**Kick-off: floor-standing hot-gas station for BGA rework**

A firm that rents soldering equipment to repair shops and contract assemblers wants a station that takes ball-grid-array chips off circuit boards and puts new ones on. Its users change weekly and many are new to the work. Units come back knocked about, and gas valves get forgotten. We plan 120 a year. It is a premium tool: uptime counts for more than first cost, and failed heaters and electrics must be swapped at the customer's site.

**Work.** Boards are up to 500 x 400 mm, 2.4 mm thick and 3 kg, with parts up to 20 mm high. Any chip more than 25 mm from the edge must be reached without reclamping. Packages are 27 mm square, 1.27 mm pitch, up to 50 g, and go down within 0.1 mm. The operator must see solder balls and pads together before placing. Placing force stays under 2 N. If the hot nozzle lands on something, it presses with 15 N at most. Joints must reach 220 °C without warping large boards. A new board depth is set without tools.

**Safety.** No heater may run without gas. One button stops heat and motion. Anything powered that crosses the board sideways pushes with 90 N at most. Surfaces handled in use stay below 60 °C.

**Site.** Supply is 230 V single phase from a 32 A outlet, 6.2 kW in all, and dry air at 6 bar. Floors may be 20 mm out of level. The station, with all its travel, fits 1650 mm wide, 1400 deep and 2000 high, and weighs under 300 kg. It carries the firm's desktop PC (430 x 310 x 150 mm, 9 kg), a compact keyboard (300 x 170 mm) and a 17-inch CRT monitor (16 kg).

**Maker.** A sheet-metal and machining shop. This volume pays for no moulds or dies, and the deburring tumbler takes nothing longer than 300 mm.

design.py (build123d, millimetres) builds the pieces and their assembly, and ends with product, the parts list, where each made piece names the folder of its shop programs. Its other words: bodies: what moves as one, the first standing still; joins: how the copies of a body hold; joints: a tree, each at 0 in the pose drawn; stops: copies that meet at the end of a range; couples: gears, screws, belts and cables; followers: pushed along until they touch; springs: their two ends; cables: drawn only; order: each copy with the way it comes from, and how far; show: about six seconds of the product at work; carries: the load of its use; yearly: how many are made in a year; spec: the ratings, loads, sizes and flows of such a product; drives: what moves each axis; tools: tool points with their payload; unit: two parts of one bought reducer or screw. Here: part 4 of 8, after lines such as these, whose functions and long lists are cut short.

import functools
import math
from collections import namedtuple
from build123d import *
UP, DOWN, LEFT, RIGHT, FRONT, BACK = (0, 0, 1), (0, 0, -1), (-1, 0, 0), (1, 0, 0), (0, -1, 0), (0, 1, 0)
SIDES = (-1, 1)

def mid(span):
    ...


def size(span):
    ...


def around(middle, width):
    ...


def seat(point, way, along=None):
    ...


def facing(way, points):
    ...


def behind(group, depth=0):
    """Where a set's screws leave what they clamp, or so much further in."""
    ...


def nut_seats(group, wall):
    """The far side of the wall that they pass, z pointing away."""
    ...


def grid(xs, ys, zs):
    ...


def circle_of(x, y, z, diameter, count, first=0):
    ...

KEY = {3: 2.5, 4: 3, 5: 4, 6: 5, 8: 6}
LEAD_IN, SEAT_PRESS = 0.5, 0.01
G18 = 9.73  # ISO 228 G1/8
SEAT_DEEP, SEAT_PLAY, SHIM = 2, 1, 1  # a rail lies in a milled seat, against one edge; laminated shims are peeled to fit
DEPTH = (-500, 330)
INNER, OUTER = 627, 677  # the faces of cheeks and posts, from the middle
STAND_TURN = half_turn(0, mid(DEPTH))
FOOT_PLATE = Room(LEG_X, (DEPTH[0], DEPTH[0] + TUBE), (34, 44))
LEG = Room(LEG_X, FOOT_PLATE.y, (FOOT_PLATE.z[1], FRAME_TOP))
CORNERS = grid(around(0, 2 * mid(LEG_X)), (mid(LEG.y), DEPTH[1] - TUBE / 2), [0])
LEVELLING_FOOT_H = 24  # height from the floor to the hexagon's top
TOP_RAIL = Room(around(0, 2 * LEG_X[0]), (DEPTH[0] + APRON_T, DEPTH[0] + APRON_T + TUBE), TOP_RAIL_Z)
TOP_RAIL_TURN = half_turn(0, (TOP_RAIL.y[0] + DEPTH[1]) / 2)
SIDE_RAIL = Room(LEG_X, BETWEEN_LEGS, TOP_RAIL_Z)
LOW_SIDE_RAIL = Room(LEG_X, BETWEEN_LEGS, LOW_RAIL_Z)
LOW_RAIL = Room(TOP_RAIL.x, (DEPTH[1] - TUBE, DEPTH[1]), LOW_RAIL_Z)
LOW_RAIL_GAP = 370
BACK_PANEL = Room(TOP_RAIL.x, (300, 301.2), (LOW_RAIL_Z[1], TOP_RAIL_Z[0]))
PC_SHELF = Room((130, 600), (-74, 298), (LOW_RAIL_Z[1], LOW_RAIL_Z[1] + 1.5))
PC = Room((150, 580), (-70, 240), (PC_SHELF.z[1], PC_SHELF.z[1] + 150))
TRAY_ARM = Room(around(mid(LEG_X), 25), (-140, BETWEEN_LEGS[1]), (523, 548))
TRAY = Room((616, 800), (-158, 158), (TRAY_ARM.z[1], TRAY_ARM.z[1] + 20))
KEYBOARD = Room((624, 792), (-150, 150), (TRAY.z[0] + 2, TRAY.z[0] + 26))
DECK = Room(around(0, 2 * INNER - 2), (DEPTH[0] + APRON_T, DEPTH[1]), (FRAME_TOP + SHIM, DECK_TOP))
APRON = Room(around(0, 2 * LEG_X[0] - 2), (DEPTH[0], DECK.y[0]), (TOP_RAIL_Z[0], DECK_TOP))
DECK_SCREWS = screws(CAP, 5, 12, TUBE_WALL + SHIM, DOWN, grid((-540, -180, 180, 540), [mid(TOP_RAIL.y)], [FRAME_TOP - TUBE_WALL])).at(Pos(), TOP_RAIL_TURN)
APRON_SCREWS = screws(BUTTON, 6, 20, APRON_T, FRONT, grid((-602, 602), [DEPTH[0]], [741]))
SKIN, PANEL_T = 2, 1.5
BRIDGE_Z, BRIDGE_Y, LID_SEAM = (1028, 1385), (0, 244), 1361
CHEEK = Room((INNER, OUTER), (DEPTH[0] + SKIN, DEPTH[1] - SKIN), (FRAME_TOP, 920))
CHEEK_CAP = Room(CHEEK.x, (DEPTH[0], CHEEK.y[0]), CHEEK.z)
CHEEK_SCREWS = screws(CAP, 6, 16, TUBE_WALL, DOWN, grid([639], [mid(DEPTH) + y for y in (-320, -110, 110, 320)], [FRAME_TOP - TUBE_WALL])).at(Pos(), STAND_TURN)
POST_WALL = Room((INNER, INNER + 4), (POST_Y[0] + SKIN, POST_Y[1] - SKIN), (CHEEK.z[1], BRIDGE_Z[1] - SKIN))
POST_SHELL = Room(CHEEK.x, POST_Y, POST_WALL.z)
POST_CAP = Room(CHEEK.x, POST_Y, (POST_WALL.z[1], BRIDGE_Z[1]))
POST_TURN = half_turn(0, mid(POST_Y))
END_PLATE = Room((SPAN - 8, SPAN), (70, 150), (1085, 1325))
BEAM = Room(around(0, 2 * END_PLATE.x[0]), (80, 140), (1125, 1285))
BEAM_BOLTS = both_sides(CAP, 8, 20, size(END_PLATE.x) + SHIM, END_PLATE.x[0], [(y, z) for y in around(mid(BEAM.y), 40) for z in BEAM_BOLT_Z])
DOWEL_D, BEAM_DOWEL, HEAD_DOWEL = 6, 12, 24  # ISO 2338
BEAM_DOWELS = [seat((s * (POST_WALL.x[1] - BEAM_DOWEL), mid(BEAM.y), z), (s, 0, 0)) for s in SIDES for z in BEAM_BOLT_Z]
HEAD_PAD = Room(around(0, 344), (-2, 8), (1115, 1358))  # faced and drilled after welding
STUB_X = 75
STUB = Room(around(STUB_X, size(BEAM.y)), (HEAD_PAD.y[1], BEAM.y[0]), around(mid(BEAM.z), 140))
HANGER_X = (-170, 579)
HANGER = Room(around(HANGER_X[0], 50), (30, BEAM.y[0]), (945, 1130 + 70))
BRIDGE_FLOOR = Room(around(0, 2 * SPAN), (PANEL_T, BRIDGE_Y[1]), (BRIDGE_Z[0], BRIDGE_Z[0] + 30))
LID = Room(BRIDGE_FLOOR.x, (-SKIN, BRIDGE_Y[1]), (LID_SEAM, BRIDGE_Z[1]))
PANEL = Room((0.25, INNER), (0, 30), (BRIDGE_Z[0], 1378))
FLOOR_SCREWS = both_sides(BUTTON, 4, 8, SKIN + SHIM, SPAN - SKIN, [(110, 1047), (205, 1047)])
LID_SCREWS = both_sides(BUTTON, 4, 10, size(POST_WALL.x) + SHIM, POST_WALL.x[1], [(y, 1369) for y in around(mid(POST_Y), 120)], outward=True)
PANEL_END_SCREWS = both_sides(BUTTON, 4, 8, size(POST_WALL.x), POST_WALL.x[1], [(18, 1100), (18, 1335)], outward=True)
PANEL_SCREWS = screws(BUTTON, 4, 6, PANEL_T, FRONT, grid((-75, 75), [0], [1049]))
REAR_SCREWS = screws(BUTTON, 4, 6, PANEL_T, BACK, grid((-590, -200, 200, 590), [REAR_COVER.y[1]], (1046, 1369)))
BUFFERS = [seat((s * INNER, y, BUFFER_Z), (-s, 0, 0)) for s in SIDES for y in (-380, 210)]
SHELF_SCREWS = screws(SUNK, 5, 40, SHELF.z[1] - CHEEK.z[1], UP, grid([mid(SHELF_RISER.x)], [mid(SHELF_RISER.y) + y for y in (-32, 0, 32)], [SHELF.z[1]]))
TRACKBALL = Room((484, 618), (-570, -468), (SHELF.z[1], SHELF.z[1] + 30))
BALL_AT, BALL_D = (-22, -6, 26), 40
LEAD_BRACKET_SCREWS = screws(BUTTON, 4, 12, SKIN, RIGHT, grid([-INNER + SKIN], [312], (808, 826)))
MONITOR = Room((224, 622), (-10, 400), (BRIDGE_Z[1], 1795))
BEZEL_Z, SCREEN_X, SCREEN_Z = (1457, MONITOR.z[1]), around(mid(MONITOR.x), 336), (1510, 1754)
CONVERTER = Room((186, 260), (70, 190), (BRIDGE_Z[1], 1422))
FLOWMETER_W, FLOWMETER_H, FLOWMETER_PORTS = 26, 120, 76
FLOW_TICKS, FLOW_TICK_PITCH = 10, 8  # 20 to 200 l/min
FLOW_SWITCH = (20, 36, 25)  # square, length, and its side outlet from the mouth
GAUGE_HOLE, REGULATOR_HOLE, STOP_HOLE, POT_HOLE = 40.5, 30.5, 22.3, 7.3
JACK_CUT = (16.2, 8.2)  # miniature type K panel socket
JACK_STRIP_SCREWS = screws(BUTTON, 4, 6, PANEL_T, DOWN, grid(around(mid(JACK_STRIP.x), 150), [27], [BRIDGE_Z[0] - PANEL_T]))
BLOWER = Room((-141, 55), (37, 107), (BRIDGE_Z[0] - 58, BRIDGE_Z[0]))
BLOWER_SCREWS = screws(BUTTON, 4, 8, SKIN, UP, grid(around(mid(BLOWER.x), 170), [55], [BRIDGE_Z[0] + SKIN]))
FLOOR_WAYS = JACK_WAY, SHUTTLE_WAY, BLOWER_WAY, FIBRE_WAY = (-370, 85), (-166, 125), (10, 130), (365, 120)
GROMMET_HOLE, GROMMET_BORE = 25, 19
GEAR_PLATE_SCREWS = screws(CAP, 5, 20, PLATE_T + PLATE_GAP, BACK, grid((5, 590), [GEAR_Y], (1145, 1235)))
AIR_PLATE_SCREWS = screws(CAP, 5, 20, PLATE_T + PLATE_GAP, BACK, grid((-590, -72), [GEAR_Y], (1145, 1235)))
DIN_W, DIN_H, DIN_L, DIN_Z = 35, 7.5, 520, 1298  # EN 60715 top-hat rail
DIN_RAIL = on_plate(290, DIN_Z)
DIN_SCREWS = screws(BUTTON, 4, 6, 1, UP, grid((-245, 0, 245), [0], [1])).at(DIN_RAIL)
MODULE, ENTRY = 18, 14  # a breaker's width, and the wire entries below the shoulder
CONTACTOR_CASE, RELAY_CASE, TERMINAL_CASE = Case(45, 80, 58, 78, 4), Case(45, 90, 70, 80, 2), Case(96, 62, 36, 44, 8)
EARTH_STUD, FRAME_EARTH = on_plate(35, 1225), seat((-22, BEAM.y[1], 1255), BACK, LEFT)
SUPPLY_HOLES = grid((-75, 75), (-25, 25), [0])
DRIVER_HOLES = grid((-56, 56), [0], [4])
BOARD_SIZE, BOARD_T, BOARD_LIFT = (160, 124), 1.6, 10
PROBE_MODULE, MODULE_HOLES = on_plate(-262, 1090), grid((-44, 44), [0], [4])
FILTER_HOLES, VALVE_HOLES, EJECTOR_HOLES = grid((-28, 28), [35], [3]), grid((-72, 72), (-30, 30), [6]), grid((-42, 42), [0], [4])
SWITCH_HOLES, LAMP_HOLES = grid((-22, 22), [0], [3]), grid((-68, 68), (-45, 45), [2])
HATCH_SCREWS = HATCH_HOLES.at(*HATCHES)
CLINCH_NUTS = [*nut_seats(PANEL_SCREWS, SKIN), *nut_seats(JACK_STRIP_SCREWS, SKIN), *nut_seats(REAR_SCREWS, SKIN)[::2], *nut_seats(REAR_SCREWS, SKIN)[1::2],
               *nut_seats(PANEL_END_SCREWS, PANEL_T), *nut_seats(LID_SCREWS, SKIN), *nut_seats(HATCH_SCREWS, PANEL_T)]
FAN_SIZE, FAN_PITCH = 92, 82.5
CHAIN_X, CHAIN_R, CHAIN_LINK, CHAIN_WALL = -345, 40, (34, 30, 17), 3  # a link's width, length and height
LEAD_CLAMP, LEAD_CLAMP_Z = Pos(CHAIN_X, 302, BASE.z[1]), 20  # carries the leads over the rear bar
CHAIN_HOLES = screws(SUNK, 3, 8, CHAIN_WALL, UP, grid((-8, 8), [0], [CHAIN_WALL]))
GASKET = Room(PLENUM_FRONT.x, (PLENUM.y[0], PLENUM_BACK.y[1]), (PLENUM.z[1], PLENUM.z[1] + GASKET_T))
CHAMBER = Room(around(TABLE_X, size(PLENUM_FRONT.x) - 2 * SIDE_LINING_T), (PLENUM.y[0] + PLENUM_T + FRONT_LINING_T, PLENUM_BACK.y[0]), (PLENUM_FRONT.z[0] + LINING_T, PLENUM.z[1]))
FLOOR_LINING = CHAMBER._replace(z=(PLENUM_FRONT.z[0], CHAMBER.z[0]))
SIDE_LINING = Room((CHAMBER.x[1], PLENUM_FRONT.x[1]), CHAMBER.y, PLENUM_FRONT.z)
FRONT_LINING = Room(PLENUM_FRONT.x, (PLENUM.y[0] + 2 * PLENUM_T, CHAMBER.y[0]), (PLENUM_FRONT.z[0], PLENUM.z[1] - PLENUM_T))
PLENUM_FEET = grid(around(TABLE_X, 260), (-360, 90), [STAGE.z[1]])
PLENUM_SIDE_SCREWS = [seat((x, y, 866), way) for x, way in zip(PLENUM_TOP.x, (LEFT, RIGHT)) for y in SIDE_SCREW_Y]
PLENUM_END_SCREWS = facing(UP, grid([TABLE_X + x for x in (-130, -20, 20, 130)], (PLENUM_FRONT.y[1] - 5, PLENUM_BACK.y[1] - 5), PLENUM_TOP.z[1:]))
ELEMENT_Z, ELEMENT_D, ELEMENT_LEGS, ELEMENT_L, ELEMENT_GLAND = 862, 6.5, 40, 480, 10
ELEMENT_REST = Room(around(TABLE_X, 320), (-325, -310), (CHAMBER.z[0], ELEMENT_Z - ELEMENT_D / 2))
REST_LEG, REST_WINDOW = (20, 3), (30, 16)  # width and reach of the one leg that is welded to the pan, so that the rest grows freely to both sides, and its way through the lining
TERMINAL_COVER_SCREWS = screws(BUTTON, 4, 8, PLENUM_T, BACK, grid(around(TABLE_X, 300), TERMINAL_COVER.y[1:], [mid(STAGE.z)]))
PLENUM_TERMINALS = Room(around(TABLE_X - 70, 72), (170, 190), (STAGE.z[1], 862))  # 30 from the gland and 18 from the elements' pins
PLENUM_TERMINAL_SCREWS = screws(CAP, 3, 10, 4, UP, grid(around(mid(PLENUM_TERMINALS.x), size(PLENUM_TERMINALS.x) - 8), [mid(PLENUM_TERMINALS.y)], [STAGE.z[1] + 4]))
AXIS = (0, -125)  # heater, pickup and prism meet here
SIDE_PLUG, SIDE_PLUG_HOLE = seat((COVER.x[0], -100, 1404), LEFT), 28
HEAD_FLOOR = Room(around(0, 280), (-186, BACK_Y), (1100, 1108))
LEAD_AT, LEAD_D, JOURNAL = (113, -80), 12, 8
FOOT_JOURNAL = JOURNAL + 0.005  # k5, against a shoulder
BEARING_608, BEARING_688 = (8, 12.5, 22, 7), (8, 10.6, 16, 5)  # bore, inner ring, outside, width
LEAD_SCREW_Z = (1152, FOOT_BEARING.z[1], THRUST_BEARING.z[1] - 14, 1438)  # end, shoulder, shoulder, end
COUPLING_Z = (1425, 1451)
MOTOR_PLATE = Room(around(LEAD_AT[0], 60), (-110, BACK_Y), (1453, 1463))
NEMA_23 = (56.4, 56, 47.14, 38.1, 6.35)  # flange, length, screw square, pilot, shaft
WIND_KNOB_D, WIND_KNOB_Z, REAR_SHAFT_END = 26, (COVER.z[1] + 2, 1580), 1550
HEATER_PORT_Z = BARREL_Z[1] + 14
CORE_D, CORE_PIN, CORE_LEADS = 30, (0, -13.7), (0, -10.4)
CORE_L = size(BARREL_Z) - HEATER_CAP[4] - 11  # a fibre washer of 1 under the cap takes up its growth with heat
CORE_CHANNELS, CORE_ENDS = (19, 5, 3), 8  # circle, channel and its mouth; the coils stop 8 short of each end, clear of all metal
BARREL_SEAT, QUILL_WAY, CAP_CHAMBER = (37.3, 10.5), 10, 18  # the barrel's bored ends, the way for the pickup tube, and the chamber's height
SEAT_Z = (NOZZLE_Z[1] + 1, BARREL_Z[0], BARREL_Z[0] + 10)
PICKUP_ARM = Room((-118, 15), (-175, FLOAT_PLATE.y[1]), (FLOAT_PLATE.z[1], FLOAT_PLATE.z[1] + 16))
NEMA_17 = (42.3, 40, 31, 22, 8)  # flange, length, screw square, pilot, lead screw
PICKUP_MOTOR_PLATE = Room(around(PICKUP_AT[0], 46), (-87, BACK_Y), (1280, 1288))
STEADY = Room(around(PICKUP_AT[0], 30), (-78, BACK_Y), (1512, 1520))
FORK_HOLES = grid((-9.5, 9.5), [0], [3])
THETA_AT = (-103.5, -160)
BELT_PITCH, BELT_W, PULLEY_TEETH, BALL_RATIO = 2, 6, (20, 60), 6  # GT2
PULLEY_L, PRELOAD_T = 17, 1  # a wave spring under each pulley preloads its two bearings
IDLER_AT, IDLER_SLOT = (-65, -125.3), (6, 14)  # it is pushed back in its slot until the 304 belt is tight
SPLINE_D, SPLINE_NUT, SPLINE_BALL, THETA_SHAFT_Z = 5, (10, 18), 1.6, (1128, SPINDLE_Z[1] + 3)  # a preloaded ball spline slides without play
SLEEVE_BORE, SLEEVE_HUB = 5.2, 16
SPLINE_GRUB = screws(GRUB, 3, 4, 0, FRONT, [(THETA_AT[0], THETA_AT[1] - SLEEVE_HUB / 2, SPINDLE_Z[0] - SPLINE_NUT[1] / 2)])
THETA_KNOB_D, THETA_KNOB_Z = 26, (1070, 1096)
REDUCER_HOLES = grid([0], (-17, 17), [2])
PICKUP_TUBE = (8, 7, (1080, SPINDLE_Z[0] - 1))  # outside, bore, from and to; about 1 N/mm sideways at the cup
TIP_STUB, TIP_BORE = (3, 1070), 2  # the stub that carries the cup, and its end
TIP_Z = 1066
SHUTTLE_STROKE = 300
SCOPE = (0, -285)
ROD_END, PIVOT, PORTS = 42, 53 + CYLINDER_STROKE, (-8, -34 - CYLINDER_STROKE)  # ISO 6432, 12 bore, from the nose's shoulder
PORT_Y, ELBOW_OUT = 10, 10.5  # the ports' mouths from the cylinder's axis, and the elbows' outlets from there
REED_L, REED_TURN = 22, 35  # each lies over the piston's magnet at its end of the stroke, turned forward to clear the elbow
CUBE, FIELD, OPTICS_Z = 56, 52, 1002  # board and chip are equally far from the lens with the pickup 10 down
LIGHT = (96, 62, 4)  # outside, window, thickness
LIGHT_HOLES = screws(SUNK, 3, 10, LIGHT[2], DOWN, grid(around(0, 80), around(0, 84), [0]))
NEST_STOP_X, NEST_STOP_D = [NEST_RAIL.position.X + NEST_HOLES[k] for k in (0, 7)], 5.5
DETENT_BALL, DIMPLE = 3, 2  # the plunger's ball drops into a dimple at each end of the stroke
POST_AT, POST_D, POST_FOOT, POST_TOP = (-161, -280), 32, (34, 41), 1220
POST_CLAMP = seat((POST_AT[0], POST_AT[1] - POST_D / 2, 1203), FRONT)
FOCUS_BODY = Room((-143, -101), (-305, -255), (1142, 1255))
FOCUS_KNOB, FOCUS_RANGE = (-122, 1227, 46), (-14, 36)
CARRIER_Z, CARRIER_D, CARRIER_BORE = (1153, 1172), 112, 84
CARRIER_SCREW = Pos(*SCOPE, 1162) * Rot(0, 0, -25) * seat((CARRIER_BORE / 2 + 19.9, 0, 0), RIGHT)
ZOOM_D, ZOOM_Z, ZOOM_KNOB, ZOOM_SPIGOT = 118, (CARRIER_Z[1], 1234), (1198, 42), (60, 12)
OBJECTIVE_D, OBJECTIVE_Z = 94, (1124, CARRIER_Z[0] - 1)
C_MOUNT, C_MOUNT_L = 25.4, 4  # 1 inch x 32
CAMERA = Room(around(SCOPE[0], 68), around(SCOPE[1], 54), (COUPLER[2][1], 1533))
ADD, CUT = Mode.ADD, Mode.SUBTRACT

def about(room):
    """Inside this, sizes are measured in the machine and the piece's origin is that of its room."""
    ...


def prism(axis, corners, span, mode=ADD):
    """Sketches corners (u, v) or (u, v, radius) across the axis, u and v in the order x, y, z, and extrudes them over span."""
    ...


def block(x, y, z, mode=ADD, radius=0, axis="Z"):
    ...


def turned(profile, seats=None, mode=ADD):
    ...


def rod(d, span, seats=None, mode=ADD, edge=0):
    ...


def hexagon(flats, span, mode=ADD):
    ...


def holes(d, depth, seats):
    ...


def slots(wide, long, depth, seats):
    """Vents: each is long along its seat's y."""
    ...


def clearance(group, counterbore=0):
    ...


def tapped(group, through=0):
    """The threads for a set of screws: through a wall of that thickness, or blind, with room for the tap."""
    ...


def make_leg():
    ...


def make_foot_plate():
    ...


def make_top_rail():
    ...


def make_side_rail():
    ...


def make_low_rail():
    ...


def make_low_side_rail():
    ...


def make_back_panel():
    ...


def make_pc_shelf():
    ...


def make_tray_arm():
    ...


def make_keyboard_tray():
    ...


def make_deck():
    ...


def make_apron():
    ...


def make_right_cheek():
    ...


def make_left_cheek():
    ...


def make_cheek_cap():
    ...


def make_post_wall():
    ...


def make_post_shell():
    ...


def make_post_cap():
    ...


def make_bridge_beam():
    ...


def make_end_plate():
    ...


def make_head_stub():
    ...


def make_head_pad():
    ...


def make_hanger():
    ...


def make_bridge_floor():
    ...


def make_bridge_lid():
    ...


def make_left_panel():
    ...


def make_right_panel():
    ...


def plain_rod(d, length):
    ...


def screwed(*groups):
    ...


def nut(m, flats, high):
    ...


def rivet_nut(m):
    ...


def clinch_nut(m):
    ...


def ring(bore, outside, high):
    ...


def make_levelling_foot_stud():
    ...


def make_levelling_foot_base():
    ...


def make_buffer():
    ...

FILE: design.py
def make_lead_clamp():
    wide = CHAIN_LINK[0]
    with BuildPart() as clamp:
        block(around(0, wide), (-8, 20), (0, CHAIN_WALL))
        block(around(0, wide), (8, 20), (0, LEAD_CLAMP_Z + 9), radius=2, axis="Y")
        block(around(0, wide - 2 * CHAIN_WALL), (8, 20), around(LEAD_CLAMP_Z, 11), CUT, 3, "Y")
        clearance(CHAIN_HOLES)
    return clamp.part


@functools.cache
def grommet(hole, bore, sheet):
    with BuildPart() as piece:
        turned([(bore, -sheet - 2), (hole, -sheet - 2), (hole + 2, -sheet), (hole, -sheet), (hole, 0), (hole + 5, 0), (hole + 4, 2), (bore, 2)])
    return piece.part


@functools.cache
def hole_plug(sheet, high):
    with BuildPart() as plug:
        d = SIDE_PLUG_HOLE
        turned([(0, -sheet - 3), (d - 1, -sheet - 3), (d + 0.8, -sheet), (d - 0.1, -sheet), (d - 0.1, 0), (d + 7, 0), (d + 4, high * 0.6), (d - 10, high), (0, high)])
    return plug.part


@functools.cache
def gland(thread, bore):
    with BuildPart() as piece:
        rod(thread, (-9, 1))
        hexagon(thread + 4, (0, 5))
        turned([(0, 4), (thread + 3, 4), (thread + 3, 14), (bore + 3, 20), (0, 20)])
        rod(bore, (-9, 20), mode=CUT)
    return piece.part


@functools.cache
def push_in(thread, hose, reach=6, bore=0):
    with BuildPart() as piece:
        rod(thread, (-reach, 1))
        hexagon(max(thread + 2.5, hose + 4), (0, 5))
        rod(hose + 4, (4, 17), edge=0.6)
        rod(bore or hose / 2, (-reach, 17), mode=CUT)
        holes(hose + 0.1, 11, [Pos(0, 0, 17)])
    return piece.part


# ================================================================ bought: heaters and their sensors
def make_bottom_element():
    r, length = ELEMENT_LEGS / 2, ELEMENT_L - ELEMENT_LEGS / 2
    legs = [Pos(s * r, 0, 0) for s in SIDES]
    with BuildPart() as element:
        with BuildLine(Plane.XZ) as bow:
            ThreePointArc((-r, -length), (0, -ELEMENT_L), (r, -length))
        with BuildSketch(Plane.XY.offset(-length)), Locations((-r, 0)):
            Circle(ELEMENT_D / 2)
        sweep(path=bow.line)
        rod(ELEMENT_D, (-length, 0), legs)
        turned([(0, -4), (15, -4), (15, 0), (ELEMENT_GLAND, 0), (ELEMENT_GLAND, 9), (7, 9), (7, 14), (3, 14), (3, 22), (0, 22)], legs)
    return element.part


def make_floor_lining():
    with BuildPart() as board, about(FLOOR_LINING):
        block(*FLOOR_LINING)
        rod(16, (0, 20), [Pos(p) for p in PLENUM_FEET], CUT)
        block(around(mid(ELEMENT_REST.x), REST_WINDOW[0]), (ELEMENT_REST.y[1], ELEMENT_REST.y[1] + REST_WINDOW[1]), FLOOR_LINING.z, CUT)
    return board.part


def make_side_lining():
    with BuildPart() as board, about(SIDE_LINING):
        block(*SIDE_LINING, radius=1.5, axis="Y")
        holes(4, 8, PLENUM_SIDE_SCREWS)
    return board.part


def make_front_lining():
    with BuildPart() as board, about(FRONT_LINING):
        block(*FRONT_LINING, radius=1.5, axis="Y")
        holes(4, 8, PLENUM_END_SCREWS)
    return board.part


def make_plenum_gasket():
    with BuildPart() as gasket, about(GASKET):
        block(*GASKET)
        block(CHAMBER.x, CHAMBER.y, GASKET.z, CUT)
        holes(3.5, 3, PLENUM_END_SCREWS)
    return gasket.part


@functools.cache
def screw_in_sensor(m, reach, body, high, tip=0):
    """Thermocouples, cut-outs and the like: a thread under a hexagon, and a tip beyond it."""
    with BuildPart() as sensor:
        rod(m, (-reach, 1))
        hexagon(body, (0, 4))
        rod(body - 1, (3, high), edge=0.5)
        if tip:
            rod(1.5, (-reach - tip, 0))
    return sensor.part


def make_plenum_terminals():
    x, y, (z0, z1) = PLENUM_TERMINALS
    with BuildPart() as terminals, about(PLENUM_TERMINALS):
        block(x, y, (z0, z0 + PLENUM_TERMINAL_SCREWS.grip))
        block((x[0] + 8, x[1] - 8), y, (z0, z1), radius=1)
        clearance(PLENUM_TERMINAL_SCREWS)
    return terminals.part


def make_top_element():
    high = CORE_L
    with BuildPart() as element:
        rod(CORE_D, (0, high))
        rod(2, (-3, 1), [Pos(*CORE_PIN)])  # keys it in the seat
        rod(5, (high - 1, HEATER_PORT_Z + 3 - SEAT_Z[2]), [Pos(*CORE_LEADS)])  # both leads, in a ceramic bead
        rod(QUILL_WAY, (0, high), mode=CUT)
        circle, channel, mouth = CORE_CHANNELS
        channels = [Pos(p) for p in circle_of(0, 0, 0, circle, 6)]
        rod(mouth, (0, high), channels, CUT)
        rod(channel, (CORE_ENDS, high - CORE_ENDS), channels, CUT)  # the wire coils lie in these channels
    return element.part


def make_vacuum_cup():
    with BuildPart() as cup:
        turned([(5, 0), (6, 0), (4.6, 2.5), (4.6, 9), (TIP_STUB[0] - 0.3, 9), (TIP_STUB[0] - 0.3, TIP_STUB[1] - TIP_Z), (2, TIP_STUB[1] - TIP_Z), (2, 2)])
    return cup.part


def make_tube_collet():
    with BuildPart() as collet:
        rod(5, (-1, 5))
        hexagon(12, (-11, 0))
        rod(PICKUP_TUBE[0], (-11, -1), mode=CUT)
        rod(2, (-11, 5), mode=CUT)
    return collet.part


# ================================================================ bought: drives
def stepper(flange, length, corner):
    w, c = flange / 2, flange / 2 - corner
    prism("Z", [(w, -c), (w, c), (c, w), (-c, w), (-w, c), (-w, -c), (-c, -w), (c, -w)], (0, length))


def make_heater_motor():
    flange, length, square, pilot, shaft = NEMA_23
    corners = grid(around(0, square), around(0, square), [0])
    with BuildPart() as motor:
        stepper(flange, length, 3)
        for x, y, _ in corners:  # relieved for the screws
            block(around(x * 1.1, 15), around(y * 1.1, 15), (5, length), CUT, 3)
        rod(pilot, (-1.6, 1))
        rod(5.1, (0, 5), [Pos(p) for p in corners], CUT)
        block(around(0, 16), (-flange / 2 - 7, 0), (length - 14, length - 4))  # socket
        rod(shaft + 0.1, (-1.6, length), mode=CUT)
    return motor.part


def make_heater_motor_shaft():
    return plain_rod(NEMA_23[4], REAR_SHAFT_END - MOTOR_PLATE.z[1] + 21)


def make_coupling():
    with BuildPart() as coupling:
        length = size(COUPLING_Z)
        rod(20, (0, length), edge=0.5)
        for z in (9, 12, 15):  # the bellows
            turned([(17, z), (21, z), (21, z + 1.5), (17, z + 1.5)], mode=CUT)
        rod(NEMA_23[4], (0, length), mode=CUT)
        rod(JOURNAL, (0, LEAD_SCREW_Z[3] - COUPLING_Z[0] + 1), mode=CUT)
    return coupling.part


def make_lead_screw():
    a, b, c, d = [z - LEAD_SCREW_Z[0] for z in LEAD_SCREW_Z]
    with BuildPart() as screw:
        rod(JOURNAL, (a, d), edge=LEAD_IN)
        rod(FOOT_JOURNAL, (b - BEARING_608[3], b))
        rod(LEAD_D, (b, c))
    return screw.part


@functools.cache
def flanged_nut(bore, barrel, flange, thick, circle, length):
    with BuildPart() as piece:
        turned([(bore, thick - length), (barrel, thick - length), (barrel, 0), (flange, 0), (flange, thick), (bore, thick)])
        rod(3.4, (0, thick), [Pos(p) for p in circle_of(0, 0, 0, circle, 4, 45)], CUT)
    return piece.part


def make_pickup_motor():
    flange, length, square, pilot, screw = NEMA_17
    with BuildPart() as motor, Locations((0, 0, -length)):
        stepper(flange, length, 4.5)
        rod(pilot, (0, length + 2))
        block(around(0, 16), (-flange / 2 - 7, 0), (2, 11))  # socket
        holes(3, 4.5, [Pos(p) for p in grid(around(0, square), around(0, square), [length])])
        rod(screw + 0.1, (3, length + 2), mode=CUT)
    return motor.part


def make_pickup_lead_screw():
    with BuildPart() as screw:
        rod(NEMA_17[4], (3.1 - NEMA_17[1], STEADY.z[1] - PICKUP_MOTOR_PLATE.z[0]), edge=LEAD_IN)
    return screw.part


def make_fork_sensor():
    with BuildPart() as fork:
        block(around(0, 25), around(0, 7), (0, 3), radius=3)
        block(around(0, 12.5), around(0, 7), (0, 14))
        block(around(0, 5), around(0, 7), (4, 14), CUT)
        holes(3.3, 3, [Pos(p) for p in FORK_HOLES])
    return fork.part


@functools.cache
def shoulder_screw(m, thread, shoulder):
    """Its origin is the step from thread to shoulder, which is one size thicker."""
    with BuildPart() as screw:
        turned([(0, -thread), (m - 1, -thread), (m, 0.5 - thread), (m, 0), (m + 1, 0), (m + 1, shoulder), (m + 5, shoulder), (m + 5, shoulder + 4), (0, shoulder + 4)])
        hexagon(KEY[m - 1], (shoulder + 2, shoulder + 4), CUT)
    return screw.part


def pitch_diameter(teeth):
    return teeth * BELT_PITCH / math.pi


@functools.cache
def pulley(teeth):
    d = pitch_diameter(teeth) - 0.5
    with BuildPart() as piece:
        turned([(8, 0), (10.5, 0), (10.5, 1), (16, 1), (16, 8), (d + 4, 8), (d + 4, 9), (d, 9), (d, 16), (d + 4, 16), (d + 4, PULLEY_L), (8, PULLEY_L)])
        holes(3, 8, [seat((8, 0, 4.5), RIGHT)])
    return piece.part


def make_theta_belt():
    wheels = [(Vector(at) - AXIS, pitch_diameter(teeth) / 2 - 0.25) for at, teeth in ((AXIS, PULLEY_TEETH[1]), (IDLER_AT, PULLEY_TEETH[0]), (THETA_AT, PULLEY_TEETH[0]))]
    runs = [math.atan2((b - a).Y, (b - a).X) - math.acos((r - s) / (b - a).length) for (a, r), (b, s) in zip(wheels, wheels[1:] + wheels[:1])]  # each run's outward direction
    with BuildPart() as belt:
        for grow, mode in ((1.3, ADD), (0, CUT)):
            with BuildSketch():
                with BuildLine():
                    arcs = [ThreePointArc(*[centre + Vector(math.cos(a), math.sin(a)) * (r + grow) for a in (on, on + (off - on) % math.tau / 2, off)])
                            for (centre, r), on, off in zip(wheels, runs[-1:] + runs, runs)]
                    for before, after in zip(arcs, arcs[1:] + arcs[:1]):
                        Line(before @ 1, after @ 0)
                make_face()
            extrude(amount=BELT_W, mode=mode)
    return belt.part


def make_belt_idler():
    d = pitch_diameter(PULLEY_TEETH[0]) - 0.5
    with BuildPart() as idler:
        rod(5, (-size(PICKUP_ARM.z) - 6, 1), edge=0.5)
        hexagon(10, (0, PRELOAD_T + 8))
        turned([(0, 8), (d + 4, 8), (d + 4, 9), (d, 9), (d, 16), (d + 4, 16), (d + 4, PULLEY_L), (0, PULLEY_L)], [Pos(0, 0, PRELOAD_T)])
    return idler.part


def spline_tracks(d, span, mode):
    rod(d, span, [Pos(s * SPLINE_D / 2, 0) for s in SIDES], mode)


def make_theta_shaft():
    with BuildPart() as shaft:
        rod(SPLINE_D, (0, size(THETA_SHAFT_Z)))
        spline_tracks(SPLINE_BALL, (0, size(THETA_SHAFT_Z)), CUT)
    return shaft.part


def make_spline_nut():
    outside, length = SPLINE_NUT
    with BuildPart() as piece:
        rod(outside - 0.01, (-length, 0), edge=0.3)
        rod(SPLINE_D + 0.2, (-length, 0), mode=CUT)
        spline_tracks(SPLINE_BALL, (2 - length, -2), ADD)  # the two rows of balls
        block(around(0, SPLINE_GRUB.m), (-outside, SPLINE_GRUB.length - SLEEVE_HUB / 2), around(-length / 2, 6), CUT)  # keyway for the set screw
    return piece.part


def make_reducer_case():
    with BuildPart() as case:
        block(around(0, 12), around(0, 42), (0, 2), radius=4)
        rod(24, (0, 14))
        rod(6.1, (0, 14), mode=CUT)
        holes(3.3, 2, [Pos(p) for p in REDUCER_HOLES])
    return case.part


def make_reducer_input():
    with BuildPart() as shaft:
        rod(6, (THETA_KNOB_Z[1] - 17 - HEAD_FLOOR.z[1], 8), edge=0.3)
    return shaft.part


def make_reducer_output():
    socket = THETA_SHAFT_Z[0] - HEAD_FLOOR.z[1]
    with BuildPart() as hub:
        turned([(0, 8.2), (6, 8.2), (6, 14.2), (13, 14.2), (13, socket + 10), (0, socket + 10)])
        rod(SPLINE_D + 0.02, (socket, socket + 10), mode=CUT)
        holes(3, 5, [seat((0, 6.5, socket + 5), BACK)])
    return hub.part


def make_cylinder_body():
    rear = PORTS[1] - 8
    with BuildPart() as body:
        turned([(0, rear), (20, rear), (20, rear + 14), (13.3, rear + 14), (13.3, -14), (20, -14), (20, 0), (16, 0), (16, 17), (0, 17)])
        prism("X", [(-7, rear), (-7, -PIVOT - 7, 6.9), (7, -PIVOT - 7, 6.9), (7, rear)], around(0, 12))
        holes(6.1, 12, [seat((6, 0, -PIVOT), RIGHT)])
        rod(6.1, (rear + 12, 17), mode=CUT)
        holes(5, 6, facing(BACK, grid([0], [PORT_Y + 1], PORTS)))
    return body.part


def make_cylinder_rod():
    with BuildPart() as piece:
        rod(6, (-30, ROD_END + SHUTTLE_STROKE), edge=0.4)
    return piece.part


def make_speed_elbow():
    with BuildPart() as elbow:
        rod(5, (-4, 1))
        rod(10, (0, ELBOW_OUT + 5), edge=0.8)
        rod(9, (0, 19), [seat((0, 0, ELBOW_OUT), RIGHT)], edge=0.5)
        holes(4.1, 10, [seat((19, 0, ELBOW_OUT), RIGHT)])
    return elbow.part


def make_reed_switch():
    with BuildPart() as switch:
        rod(15, around(0, 8))
        block(around(0, 7), (0, 17), around(0, REED_L))
        rod(13.3, around(0, REED_L), mode=CUT)
    return switch.part


def make_damper():
    with BuildPart() as damper:
        rod(8, (-46, -4), edge=0.4)
        rod(10, (-6, 0), edge=0.4)  # hardened stop collar
    return damper.part


def make_nest_stop():
    with BuildPart() as stop:
        turned([(0, -8), (3, -8), (3, 0), (NEST_STOP_D, 0), (NEST_STOP_D, 6.5), (0, 6.5)])
        hexagon(2.5, (4.5, 6.5), CUT)
    return stop.part


def make_plunger():
    with BuildPart() as plunger:
        turned([(DETENT_BALL + 0.05, 0.5), (4.4, 0.5), (5, 1), (5, 20), (0, 20), (0, DETENT_BALL), (DETENT_BALL + 0.05, DETENT_BALL)])
    return plunger.part


# ================================================================ bought: optics
def plate_of(x, y, z, radius=0):
    with BuildPart() as piece:
        block(around(0, x), around(0, y), (0, z), radius=radius)
    return piece.part


def make_prism_half():
    with BuildPart() as half:
        prism("X", [(CUBE / 2, -CUBE / 2), (CUBE / 2, CUBE / 2), (-CUBE / 2, CUBE / 2)], around(0, CUBE))
    return half.part


def make_fibre_light():
    outside, window, thick = LIGHT
    with BuildPart() as light:
        block(around(0, outside), around(0, outside), (0, thick), radius=4)
        block(around(0, window), around(0, window), (0, thick), CUT, 2)
        clearance(LIGHT_HOLES)
    return light.part


def make_focus_body():
    x, z, d = FOCUS_KNOB
    clamp = POST_CLAMP.position.Z
    with BuildPart() as body, about(FOCUS_BODY):
        prism("Y", [(FOCUS_BODY.x[0], FOCUS_BODY.z[0], 4), (FOCUS_BODY.x[1], FOCUS_BODY.z[0]), (FOCUS_BODY.x[1], FOCUS_BODY.z[1]), (FOCUS_BODY.x[0], FOCUS_BODY.z[1], 18)], FOCUS_BODY.y)
        block((POST_AT[0] - 14, FOCUS_BODY.x[0] + 4), (POST_AT[1] + 8, -244), (1160, clamp + 12), radius=3)  # saddle for the post
        rod(POST_D, (1150, POST_TOP), [Pos(*POST_AT)], CUT)
        holes(8, 52, [POST_CLAMP])
        holes(8, size(FOCUS_BODY.y), [seat((x, FOCUS_BODY.y[0], z), FRONT)])
    return body.part


def make_focus_knobs():
    half = size(FOCUS_BODY.y) / 2
    with BuildPart() as knobs:
        rod(8, (-half - 13, half + 13))
        for place in (Pos(), Rot(180, 0, 0)):
            turned([(0, half), (26, half), (26, half + 12), (FOCUS_KNOB[2], half + 12), (FOCUS_KNOB[2], half + 24), (FOCUS_KNOB[2] - 6, half + 28), (0, half + 28)], [place])
    return knobs.part


def make_zoom_carrier():
    x0 = FOCUS_BODY.x[1] + 0.1
    with BuildPart() as carrier, Locations((-SCOPE[0], -SCOPE[1], -CARRIER_Z[0])):
        prism("Y", [(x0, CARRIER_Z[0]), (-50, CARRIER_Z[0]), (-50, CARRIER_Z[1]), (-70, CARRIER_Z[1], 5), (x0 + 12, 1282, 3), (x0, 1282)], around(mid(FOCUS_BODY.y), 44))
        rod(10, (0, 9), [seat((x0, mid(FOCUS_BODY.y) - 12, 1274), LEFT)])  # the slide's stop screw
        rod(CARRIER_D, CARRIER_Z, [Pos(*SCOPE)], edge=1.5)
        rod(CARRIER_BORE, CARRIER_Z, [Pos(*SCOPE)], CUT)
        holes(4, 25, [CARRIER_SCREW])
    return carrier.part


def make_zoom_body():
    high, knob_z = size(ZOOM_Z), ZOOM_KNOB[0] - ZOOM_Z[0]
    with BuildPart() as body:
        block(around(0, ZOOM_D), around(0, ZOOM_D - 14), (0, high), radius=34)
        fillet(body.faces().sort_by(Axis.Z)[-1].edges(), 4)
        rod(CARRIER_BORE - 0.2, (-size(CARRIER_Z), 1))
        rod(ZOOM_SPIGOT[0], (0, high + ZOOM_SPIGOT[1]), edge=LEAD_IN)
        turned([(0, 0), (ZOOM_KNOB[1], 0), (ZOOM_KNOB[1], 20), (ZOOM_KNOB[1] - 6, 24), (22, 24), (20, 27), (0, 27)], [seat((0, 8 - ZOOM_D / 2, knob_z), FRONT)])
        holes(58, 7, [seat((0, 0, -size(CARRIER_Z)), DOWN)])  # M58 x 0.75 for the objective
        holes(20, 6, [Pos(0, 0, high + ZOOM_SPIGOT[1])])
    return body.part


def make_objective():
    high = size(OBJECTIVE_Z)
    with BuildPart() as lens:
        turned([(0, 4), (60, 4), (62, 0), (72, 0), (OBJECTIVE_D, 12), (OBJECTIVE_D, high), (70, high), (70, high + 1), (58, high + 1), (58, high + 7), (0, high + 7)])
    return lens.part


def make_camera():
    with BuildPart() as camera, about(CAMERA):
        block(*CAMERA, radius=8)
        fillet(camera.faces().sort_by(Axis.Z)[-1].edges(), 3)
        holes(C_MOUNT, C_MOUNT_L + 1, [seat(CAMERA.origin, DOWN)])
        rod(14, (CAMERA.z[1], CAMERA.z[1] + 14), [Pos(*SCOPE)])  # video socket
        rod(8, (CAMERA.z[1], CAMERA.z[1] + 10), [Pos(SCOPE[0] + 22, SCOPE[1])])  # power socket
        holes(5, 5, [seat((SCOPE[0] - 2, CAMERA.y[0], 1463), FRONT)])  # tripod thread
    return camera.part


# ================================================================ bought: instruments
def make_flowmeter():
    ports = [Pos(0, y, 0) for y in around(0, FLOWMETER_PORTS)]
    with BuildPart() as meter:
        block(around(0, FLOWMETER_W), around(0, FLOWMETER_H), (0, 26), radius=3, axis="Y")
        rod(10, (-14, 1), ports)
        holes(6.1, 26, [p * seat((0, 0, -14), DOWN) for p in ports])
        rod(8, (-46, 50), [seat((0, 0, 12), BACK)], CUT)
        rod(6, (20, 26), [Pos(0, -50, 0)], CUT)
        slots(0.6, 8, 0.3, [Pos(6, FLOW_TICK_PITCH * k - 32, 26) * Rot(0, 0, 90) for k in range(FLOW_TICKS)])
    return meter.part


def make_flow_switch():
    side, length, outlet = FLOW_SWITCH
    with BuildPart() as switch:
        block(around(0, side), around(0, side), (0, length), radius=3)
        holes(10, 8, [seat((0, 0, 0), DOWN)])  # M10 x 1, on the flowmeter's outlet
        rod(6, (0, outlet + 3), mode=CUT)
        holes(8.1, side / 2, [seat((side / 2, 0, outlet), RIGHT)])
    return switch.part


def make_flowmeter_knob():
    with BuildPart() as piece:
        rod(6, (-6, 1))
        rod(13, (0, 10), edge=1)
    return piece.part


def make_gauge_case():
    with BuildPart() as case:
        turned([(0, -34), (G18, -34), (G18, -22), (40, -22), (40, 0), (46, 0), (46, 5), (43, 8), (37, 8), (37, 2), (2, 2), (2, -4), (0, -4)])
    return case.part


def make_gauge_dial():
    with BuildPart() as dial:
        rod(37, (2, 3))
        rod(2.5, (2, 3), mode=CUT)
        slots(0.6, 3.5, 0.3, [Rot(0, 0, 135 - 27 * k) * Pos(0, 15, 3) for k in range(11)])
    return dial.part


def make_gauge_pointer():
    with BuildPart() as pointer:
        rod(6, (3, 5))
        rod(2, (-4, 4))
        prism("Z", [(-1, -5), (1, -5), (0.3, 14), (-0.3, 14)], (4, 4.6))
    return pointer.part


def make_regulator():
    with BuildPart() as body:
        block(around(0, 40), around(0, 40), (-50, -PANEL_T), radius=5)
        rod(30, (-5, 8))
        holes(8.1, 12, [seat((s * 20, 0, -35), (s, 0, 0)) for s in SIDES])
        holes(4.1, 8, [seat((0, 0, -50), DOWN)])  # gauge port
        holes(10, 14, [Pos(0, 0, 8)])
    return body.part


def make_regulator_knob():
    with BuildPart() as piece:
        turned([(0, -6), (10, -6), (10, 8), (28, 8), (28, 30), (24, 34), (0, 34)])
        rod(3, (14, 34), [Pos(p) for p in circle_of(0, 0, 0, 29, 12)], CUT)
    return piece.part


def make_stop_body():
    with BuildPart() as body:
        rod(22, (-14, 2))
        rod(29.5, (1, 12), edge=0.8)
        block(around(0, 20), around(0, 9), (-47, -13), radius=1)  # two break contacts
    return body.part


def make_stop_plate():
    with BuildPart() as plate:
        block(around(0, 50), (-20, 32), (0, 1), radius=2)
        rod(STOP_HOLE, (0, 1), mode=CUT)
    return plate.part


def make_stop_head():
    with BuildPart() as head:
        turned([(0, 12), (20, 12), (20, 20), (38, 22), (38, 30), (32, 35), (16, 36), (14, 34), (0, 34)])
    return head.part


def make_dimmer():
    with BuildPart() as pot:
        rod(16.5, (-10, -PANEL_T))
        rod(7, (-2, 5))
        rod(6, (0, 17))
        block(around(0, 13), (-17, 0), (-5, -3.5))  # lugs
    return pot.part


def make_dimmer_knob():
    with BuildPart() as piece:
        turned([(14, 1), (28, 1), (28, 4), (22, 6), (20, 20), (0, 20), (0, 17), (5.97, 17), (5.97, 12), (6.4, 12), (6.4, 6), (14, 6)])
        block(around(0, 1.5), (2, 11), (19.4, 20), CUT)
    return piece.part


def make_jack():
    with BuildPart() as jack:
        block(around(0, JACK_CUT[0] - 0.2), around(0, JACK_CUT[1] - 0.2), (-18, 1))
        block(around(0, 20), around(0, 12), (0, 2), radius=1)
        block(around(0, JACK_CUT[0] + 0.6), around(0, 4), (-PANEL_T - 3, -PANEL_T))  # catches
        for x in (-4, 4):
            block(around(x, 3), around(0, 1), (-8, 2), CUT)
    return jack.part


def make_blower():
    with BuildPart() as blower, about(BLOWER):
        block(*BLOWER, radius=5, axis="X")
        for z in (984, 998, 1012):  # outlet slots
            block((BLOWER.x[0] + 14, BLOWER.x[1] - 22), (BLOWER.y[0], BLOWER.y[0] + 8), around(z, 9), CUT)
        tapped(BLOWER_SCREWS, 8)
    return blower.part

# ================================================================ bought: electrics and pneumatics
def make_din_rail():
    half = [(12.5, 0), (13.5, 0), (13.5, DIN_H - 1), (DIN_W / 2, DIN_H - 1), (DIN_W / 2, DIN_H), (12.5, DIN_H), (12.5, 1)]
    with BuildPart() as rail:
        prism("X", half[1:] + [(-y, z) for y, z in half[:0:-1]], around(0, DIN_L))
        clearance(DIN_SCREWS.at(DIN_RAIL.inverse()))
    return rail.part


def pole(case, k, end):
    """The wire entry of that pole, at the upper (1) or lower (-1) end of its case."""
    return ((k - (case.poles - 1) / 2) * case.width / case.poles, end * case.length / 2, case.shoulder - ENTRY)


def din_case(case):
    """A case that clips over the rail's lips, with a screw terminal at each end of each pole."""
    x = around(0, case.width - 0.2)
    block(x, around(0, case.length), (-3, case.shoulder))
    block(x, around(0, 45), (0, case.high))
    block(x, around(0, DIN_W + 0.1), (-1, 0), CUT)
    block(x, around(0, DIN_W - 1.2), (-3, 0), CUT)
    entries = [seat(pole(case, k, end), (0, end, 0)) for k in range(case.poles) for end in SIDES]
    holes(5.5, 6, entries + [Pos(e.position.X, e.position.Y * (1 - 11 / case.length), case.shoulder) for e in entries])


@functools.cache
def breaker(case):
    with BuildPart() as piece:
        din_case(case)
        block(around(0, case.width - 6), (2, 10), (case.high, case.high + 9), radius=1)  # toggle
    return piece.part


def make_busbar():
    with BuildPart() as bar:
        block((-6, 3 * MODULE + 6), (0, 12), around(0, 8), radius=1, axis="X")
        rod(5.5, (-6, 1), facing(BACK, [(k * MODULE, 0, 0) for k in range(4)]))
    return bar.part


def make_contactor():
    with BuildPart() as piece:
        din_case(CONTACTOR_CASE)
    return piece.part


def make_heater_relay():
    with BuildPart() as piece:
        din_case(RELAY_CASE)
        slots(13, RELAY_CASE.length + 12, 5, [Pos(s * 16, 0, z) for s in SIDES for z in range(11, 51, 8)])  # heat sink fins
    return piece.part


def make_terminal_row():
    with BuildPart() as piece:
        din_case(TERMINAL_CASE)
    return piece.part


def make_probe_module():
    with BuildPart() as module:
        flanged_case(100, 40, 28, 12, MODULE_HOLES, 4.5)
        holes(3.5, 6, [Pos(8 * k - 28, -10, 28) for k in range(8)] + [Pos(0, 10, 28)])
    return module.part


def make_supply():
    with BuildPart() as supply:
        block(around(0, 215), around(0, 115), (0, 30))
        block((-107.5, -90), around(0, 112), (16, 30), CUT)
        holes(6, 4, [Pos(-99, 9.5 * k, 16) for k in range(-4, 5)])
        slots(5, 85, 2, [Pos(14 * k - 65, 0, 30) for k in range(12)])
        holes(4, 5, facing(DOWN, SUPPLY_HOLES))
    return supply.part


def flanged_case(length, width, high, flange, screws_at, d):
    """A case on a wider foot with screw holes."""
    foot = screws_at[0][2]
    block(around(0, length), around(0, width), (0, foot))
    block(around(0, length - 2 * flange), around(0, width), (0, high), radius=2)
    holes(d, foot, [Pos(p) for p in screws_at])


def make_stepper_driver():
    with BuildPart() as driver:
        flanged_case(120, 75, 33, 9, DRIVER_HOLES, 3.4)
        for x, width in ((-25, 32), (20, 42)):  # plugs for signals, and for supply and motor
            block(around(x, width), (25, 36), (33, 43))
    return driver.part


def make_board_spacer():
    with BuildPart() as spacer:
        hexagon(5.5, (0, BOARD_LIFT))
        rod(3, (-6, 1))
        holes(3, 6, [Pos(0, 0, BOARD_LIFT)])
    return spacer.part


def make_filter():
    with BuildPart() as piece:
        block(around(0, 70), around(35, 16), (0, 3))
        block(around(0, 42), (5, 47), (0, 50), radius=4)
        turned([(0, 0), (38, 0), (38, 62), (26, 76), (10, 78), (10, 90), (0, 90)], [seat((0, 6, 26), FRONT)])
        holes(8.1, 12, [seat((s * 21, 26, 26), (s, 0, 0)) for s in SIDES])
        holes(4.5, 3, [Pos(p) for p in FILTER_HOLES])
    return piece.part


def make_valve_island():
    with BuildPart() as island:
        flanged_case(156, 80, 26, 14, VALVE_HOLES, 4.5)
        for x in range(-48, 49, 24):  # shuttle, top gas, cooling gas, bottom gas, vacuum
            block(around(x, 18), around(0, 70), (26, 53), radius=1)
            block(around(x, 22), (35, 70), (27, 55), radius=3)
        block(around(-48, 22), (-70, -35), (27, 55), radius=3)  # the shuttle's second coil
        turned([(6.1, 53), (11, 53), (11, 63), (6.1, 63)], [Pos(x, -10, 0) for x in range(-48, 49, 24)] + [Pos(-48, 10, 0)])
        holes(8.1, 12, facing(FRONT, grid((-30, 30), [-40], [15])))
    return island.part


def make_ejector():
    with BuildPart() as ejector:
        flanged_case(96, 22, 38, 12, EJECTOR_HOLES, 4.5)
        holes(6.1, 12, [Pos(x, 0, 38) for x in (-24, 24)])
    return ejector.part


def make_pressure_switch():
    with BuildPart() as switch:
        flanged_case(54, 30, 42, 11, SWITCH_HOLES, 4.5)
        holes(6.1, 12, [Pos(0, 0, 42)])
    return switch.part


def make_lamp():
    with BuildPart() as lamp:
        flanged_case(148, 120, 72, 13, LAMP_HOLES, 4.5)
        rod(22, (0, 12), facing(FRONT, grid((-25, 25), [-60], [36])))  # fibre ports
        slots(4, 80, 2, [Pos(11 * k, 0, 72) for k in range(-4, 5)])
    return lamp.part


def make_fan():
    with BuildPart() as fan, Locations((0, 0, -PANEL_T)):
        block(around(0, FAN_SIZE), around(0, FAN_SIZE), (-25, 0), radius=5)
        turned([(36, -25), (88, -25), (88, 0), (36, 0)], mode=CUT)
        for k in range(7):
            with Locations(Rot(0, 0, k * 360 / 7)):
                prism("X", [(-8, -22), (-6, -22), (8, -4), (6, -4)], (15, 45))
        holes(4, 10, [Pos(p) for p in grid(around(0, FAN_PITCH), around(0, FAN_PITCH), [0])])
    return fan.part


def make_isolator():
    with BuildPart() as switch:
        block(around(0, 64), around(0, 50), (-55, -PANEL_T), radius=3)
        rod(10, (-2, 6))
        holes(4, 11, [Pos(x, 0, 0) for x in (-27, 27)])
        holes(5.5, 8, facing(BACK, grid((-16, 0, 16), [25], [-43.5])))
        holes(14, 8, [seat((0, -25, -43.5), FRONT)])
    return switch.part


def make_isolator_knob():
    with BuildPart() as piece:
        rod(40, (1, 8), edge=1)
        block(around(0, 10), around(0, 46), (7, 26), radius=4)
        rod(10, (1, 6), mode=CUT)
    return piece.part


# ================================================================ bought: computer
def make_monitor_case():
    x, (y0, y1), z = MONITOR.x, MONITOR.y, BEZEL_Z
    sections = [(y0 + 75, 392, 332, 0, 14), (y0 + 170, 366, 312, -4, 30), (y0 + 290, 290, 255, -22, 40), (y1, 235, 205, -36, 36)]  # y, width, height, drop, corner
    with BuildPart() as case, about(MONITOR):
        block(x, (y0, y0 + 80), z, radius=10, axis="Y")
        fillet(case.faces().sort_by(Axis.Y)[0].edges(), 6)
        add(Solid.make_loft([Plane((mid(x), y, mid(z) + drop), RIGHT, FRONT) * Wire.make_rect(w, h).fillet_2d(r, Wire.make_rect(w, h).vertices()) for y, w, h, drop, r in sections], ruled=True))
        block(around(mid(x), 272), (y0 + 30, y0 + 300), (z[0] - 28, z[0] + 50), radius=16)  # chin
        turned([(0, 1400), (130, 1400), (170, 1412), (196, 1430), (0, 1430)], [Pos(mid(x), 120)])  # tilt dish
        block(around(mid(x), 300), (4, 236), (MONITOR.z[0], MONITOR.z[0] + 12), radius=40)  # foot
        turned([(0, 1396), (226, 1396), (190, 1406), (0, 1406)], [Pos(mid(x), 120)])
        for s in SIDES:  # the chin's skirts, which guide the tilt
            block(around(mid(x) + s * 120, 32), (y0 + 90, y0 + 200), (1404, z[0]), radius=8, axis="X")
        block(SCREEN_X, (y0, y0 + 14), SCREEN_Z, CUT, 3, "Y")
        rod(12, (0, 2), [seat((x[1] - 40, y0, z[0] + 24), FRONT)], edge=0.6)  # mains button
    return case.part


def make_monitor_screen():
    return plate_of(size(SCREEN_X) - 3, size(SCREEN_Z) - 3, 6, radius=3)


def make_converter():
    with BuildPart() as piece, about(CONVERTER):
        block(*CONVERTER, radius=3, axis="Y")
        block(CONVERTER.x, (CONVERTER.y[0], CONVERTER.y[0] + 1), around(mid(CONVERTER.z), 1.5), CUT)  # the seam between the case's halves
    return piece.part


def make_pc():
    with BuildPart() as pc, about(PC):
        block(*PC, radius=4, axis="Y")
        for z in (PC.z[0] + 60, PC.z[0] + 110):  # drive bays
            block((PC.x[1] - 175, PC.x[1] - 25), (PC.y[0], PC.y[0] + 3), around(z, 42), CUT)
        slots(5, 50, 3, [seat((PC.x[0] + 30 + 12 * k, PC.y[0], PC.z[0] + 45), FRONT, RIGHT) for k in range(12)])
        rod(16, (0, 3), [seat((PC.x[0] + 200, PC.y[0], PC.z[0] + 110), FRONT)], edge=0.6)
    return pc.part


def make_keyboard():
    x, y, (z0, z1) = KEYBOARD
    with BuildPart() as board, about(KEYBOARD):
        block(x, y, (z0, z1 - 7), radius=6)
        key = Solid.make_box(15, 15, 8)
        add([key.moved(Pos(x[0] + 26 + 19 * row, y[0] + 10 + 19 * k, z1 - 8)) for row in range(6) for k in range(15)])
    return board.part


def make_trackball_case():
    sections = [(0, 1, 1, 0), (8, 1, 1, 0), (17, 0.92, 0.88, 0), (25, 0.7, 0.62, 4), (size(TRACKBALL.z), 0.36, 0.3, 8)]  # height, width, depth, shift
    with BuildPart() as case:
        for z, wide, deep, shift in sections:
            with BuildSketch(Plane.XY.offset(z)), Locations((shift, 0)):
                Ellipse(wide * size(TRACKBALL.x) / 2, deep * size(TRACKBALL.y) / 2)
        loft()
        with Locations(BALL_AT):
            Sphere(BALL_D / 2, mode=CUT)
    return case.part


def ball(d):
    with BuildPart() as piece:
        Sphere(d / 2)
    return piece.part


# ================================================================ assembly
def copies(piece, places):
    return [place * piece for place in places]


if __name__ == "__main__":
    assembly = Compound(children=[
        # Stand and deck
        *copies(make_leg(), [Pos(x, y, LEG.z[0]) for x, y, _ in CORNERS]),  # Leg
        *copies(make_foot_plate(), [Pos(x, y, FOOT_PLATE.z[0]) for x, y, _ in CORNERS]),  # Foot plate
        *copies(make_top_rail(), [TOP_RAIL.place, TOP_RAIL_TURN * TOP_RAIL.place]),  # Top rail
        *copies(make_side_rail(), [SIDE_RAIL.place, STAND_TURN * SIDE_RAIL.place]),  # Side rail
        *copies(make_low_side_rail(), [LOW_SIDE_RAIL.place, STAND_TURN * LOW_SIDE_RAIL.place]),  # Low side rail
        *copies(make_low_rail(), [LOW_RAIL.place, Pos(0, -LOW_RAIL_GAP) * LOW_RAIL.place]),  # Low rail
        BACK_PANEL.place * make_back_panel(),  # Back panel-1
        PC_SHELF.place * make_pc_shelf(),  # PC shelf-1
        TRAY_ARM.place * make_tray_arm(),  # Tray arm-1
        TRAY.place * make_keyboard_tray(),  # Keyboard tray-1
        *copies(make_levelling_foot_stud(), [Pos(x, y, LEVELLING_FOOT_H) for x, y, _ in CORNERS]),  # Foot stud
        *copies(make_levelling_foot_base(), [Pos(x, y, LEVELLING_FOOT_H) for x, y, _ in CORNERS]),  # Foot base
        *copies(nut(10, 16, 8.4), [Pos(x, y, FOOT_PLATE.z[0] - 8.4) for x, y, _ in CORNERS]),  # Foot nut
        *copies(ring(5.3, 20, SHIM), behind(DECK_SCREWS)),  # Deck shim
        DECK.place * make_deck(),  # Deck-1
        *screwed(DECK_SCREWS),  # Deck screw
        *copies(rivet_nut(6), behind(APRON_SCREWS)),  # Apron nut
        APRON.place * make_apron(),  # Apron-1
        *screwed(APRON_SCREWS),  # Apron screw
        # Cheeks, posts and bridge
        CHEEK.place * make_right_cheek(),  # Right cheek-1
        Pos(-INNER - OUTER, 0) * CHEEK.place * make_left_cheek(),  # Left cheek-1
        *copies(make_cheek_cap(), [Pos(x, y) * CHEEK_CAP.place for x in (0, -INNER - OUTER) for y in (0, size(DEPTH) - SKIN)]),  # Cheek cap
        *copies(make_post_wall(), [POST_WALL.place, Pos(-sum(POST_WALL.x), 0) * POST_WALL.place]),  # Post wall
        *copies(make_post_shell(), [POST_SHELL.place, POST_TURN * POST_SHELL.place]),  # Post shell
        *copies(make_post_cap(), [POST_CAP.place, POST_TURN * POST_CAP.place]),  # Post cap
        *copies(rivet_nut(6), behind(CHEEK_SCREWS) + BUFFERS),  # Cheek nut
        *screwed(CHEEK_SCREWS),  # Cheek screw
        *copies(rivet_nut(5), behind(SHELF_SCREWS)),  # Shelf nut
        *copies(rivet_nut(4), behind(LEAD_BRACKET_SCREWS)),  # Bracket nut
        *copies(nut(8, 14, 6.5), nut_seats(BEAM_BOLTS, size(POST_WALL.x))),  # Weld nut
        *copies(make_buffer(), BUFFERS),  # Buffer
        BEAM.place * make_bridge_beam(),  # Bridge beam-1
        *copies(make_end_plate(), [END_PLATE.place, Pos(-sum(END_PLATE.x), 0) * END_PLATE.place]),  # End plate
        *copies(make_head_stub(), [STUB.place, Pos(-2 * STUB_X, 0) * STUB.place]),  # Head stub
        HEAD_PAD.place * make_head_pad(),  # Head pad-1
        *copies(make_hanger(), [HANGER.place, Pos(size(HANGER_X), 0) * HANGER.place]),  # Hanger
        *copies(rivet_nut(5), [*behind(GEAR_PLATE_SCREWS), *behind(AIR_PLATE_SCREWS), FRAME_EARTH]),  # Plate nut
        *screwed(BEAM_BOLTS),  # Beam bolt
        *copies(ring(8.4, 18, SHIM), behind(BEAM_BOLTS)),  # Beam shim
        *copies(plain_rod(DOWEL_D, BEAM_DOWEL), BEAM_DOWELS),  # Beam dowel
        BRIDGE_FLOOR.place * make_bridge_floor(),  # Bridge floor-1
        *screwed(FLOOR_SCREWS, PANEL_END_SCREWS, HATCH_SCREWS, BLOWER_SCREWS, TERMINAL_COVER_SCREWS),  # Button screw M4x8
        *copies(ring(4.3, 12, SHIM), behind(FLOOR_SCREWS) + behind(LID_SCREWS)),  # Bridge shim
        *copies(clinch_nut(4), CLINCH_NUTS),  # Panel nut
        *copies(grommet(GROMMET_HOLE, GROMMET_BORE, SKIN), facing(DOWN, [(x, y, BRIDGE_Z[0]) for x, y in FLOOR_WAYS])),  # Floor grommet
        Pos(-sum(PANEL.x), 0) * PANEL.place * make_left_panel(),  # Left panel-1
        PANEL.place * make_right_panel(),  # Right panel-1
        *screwed(PANEL_SCREWS, REAR_SCREWS, JACK_STRIP_SCREWS, DIN_SCREWS),  # Panel screw
        LID.place * make_bridge_lid(),  # Bridge lid-1
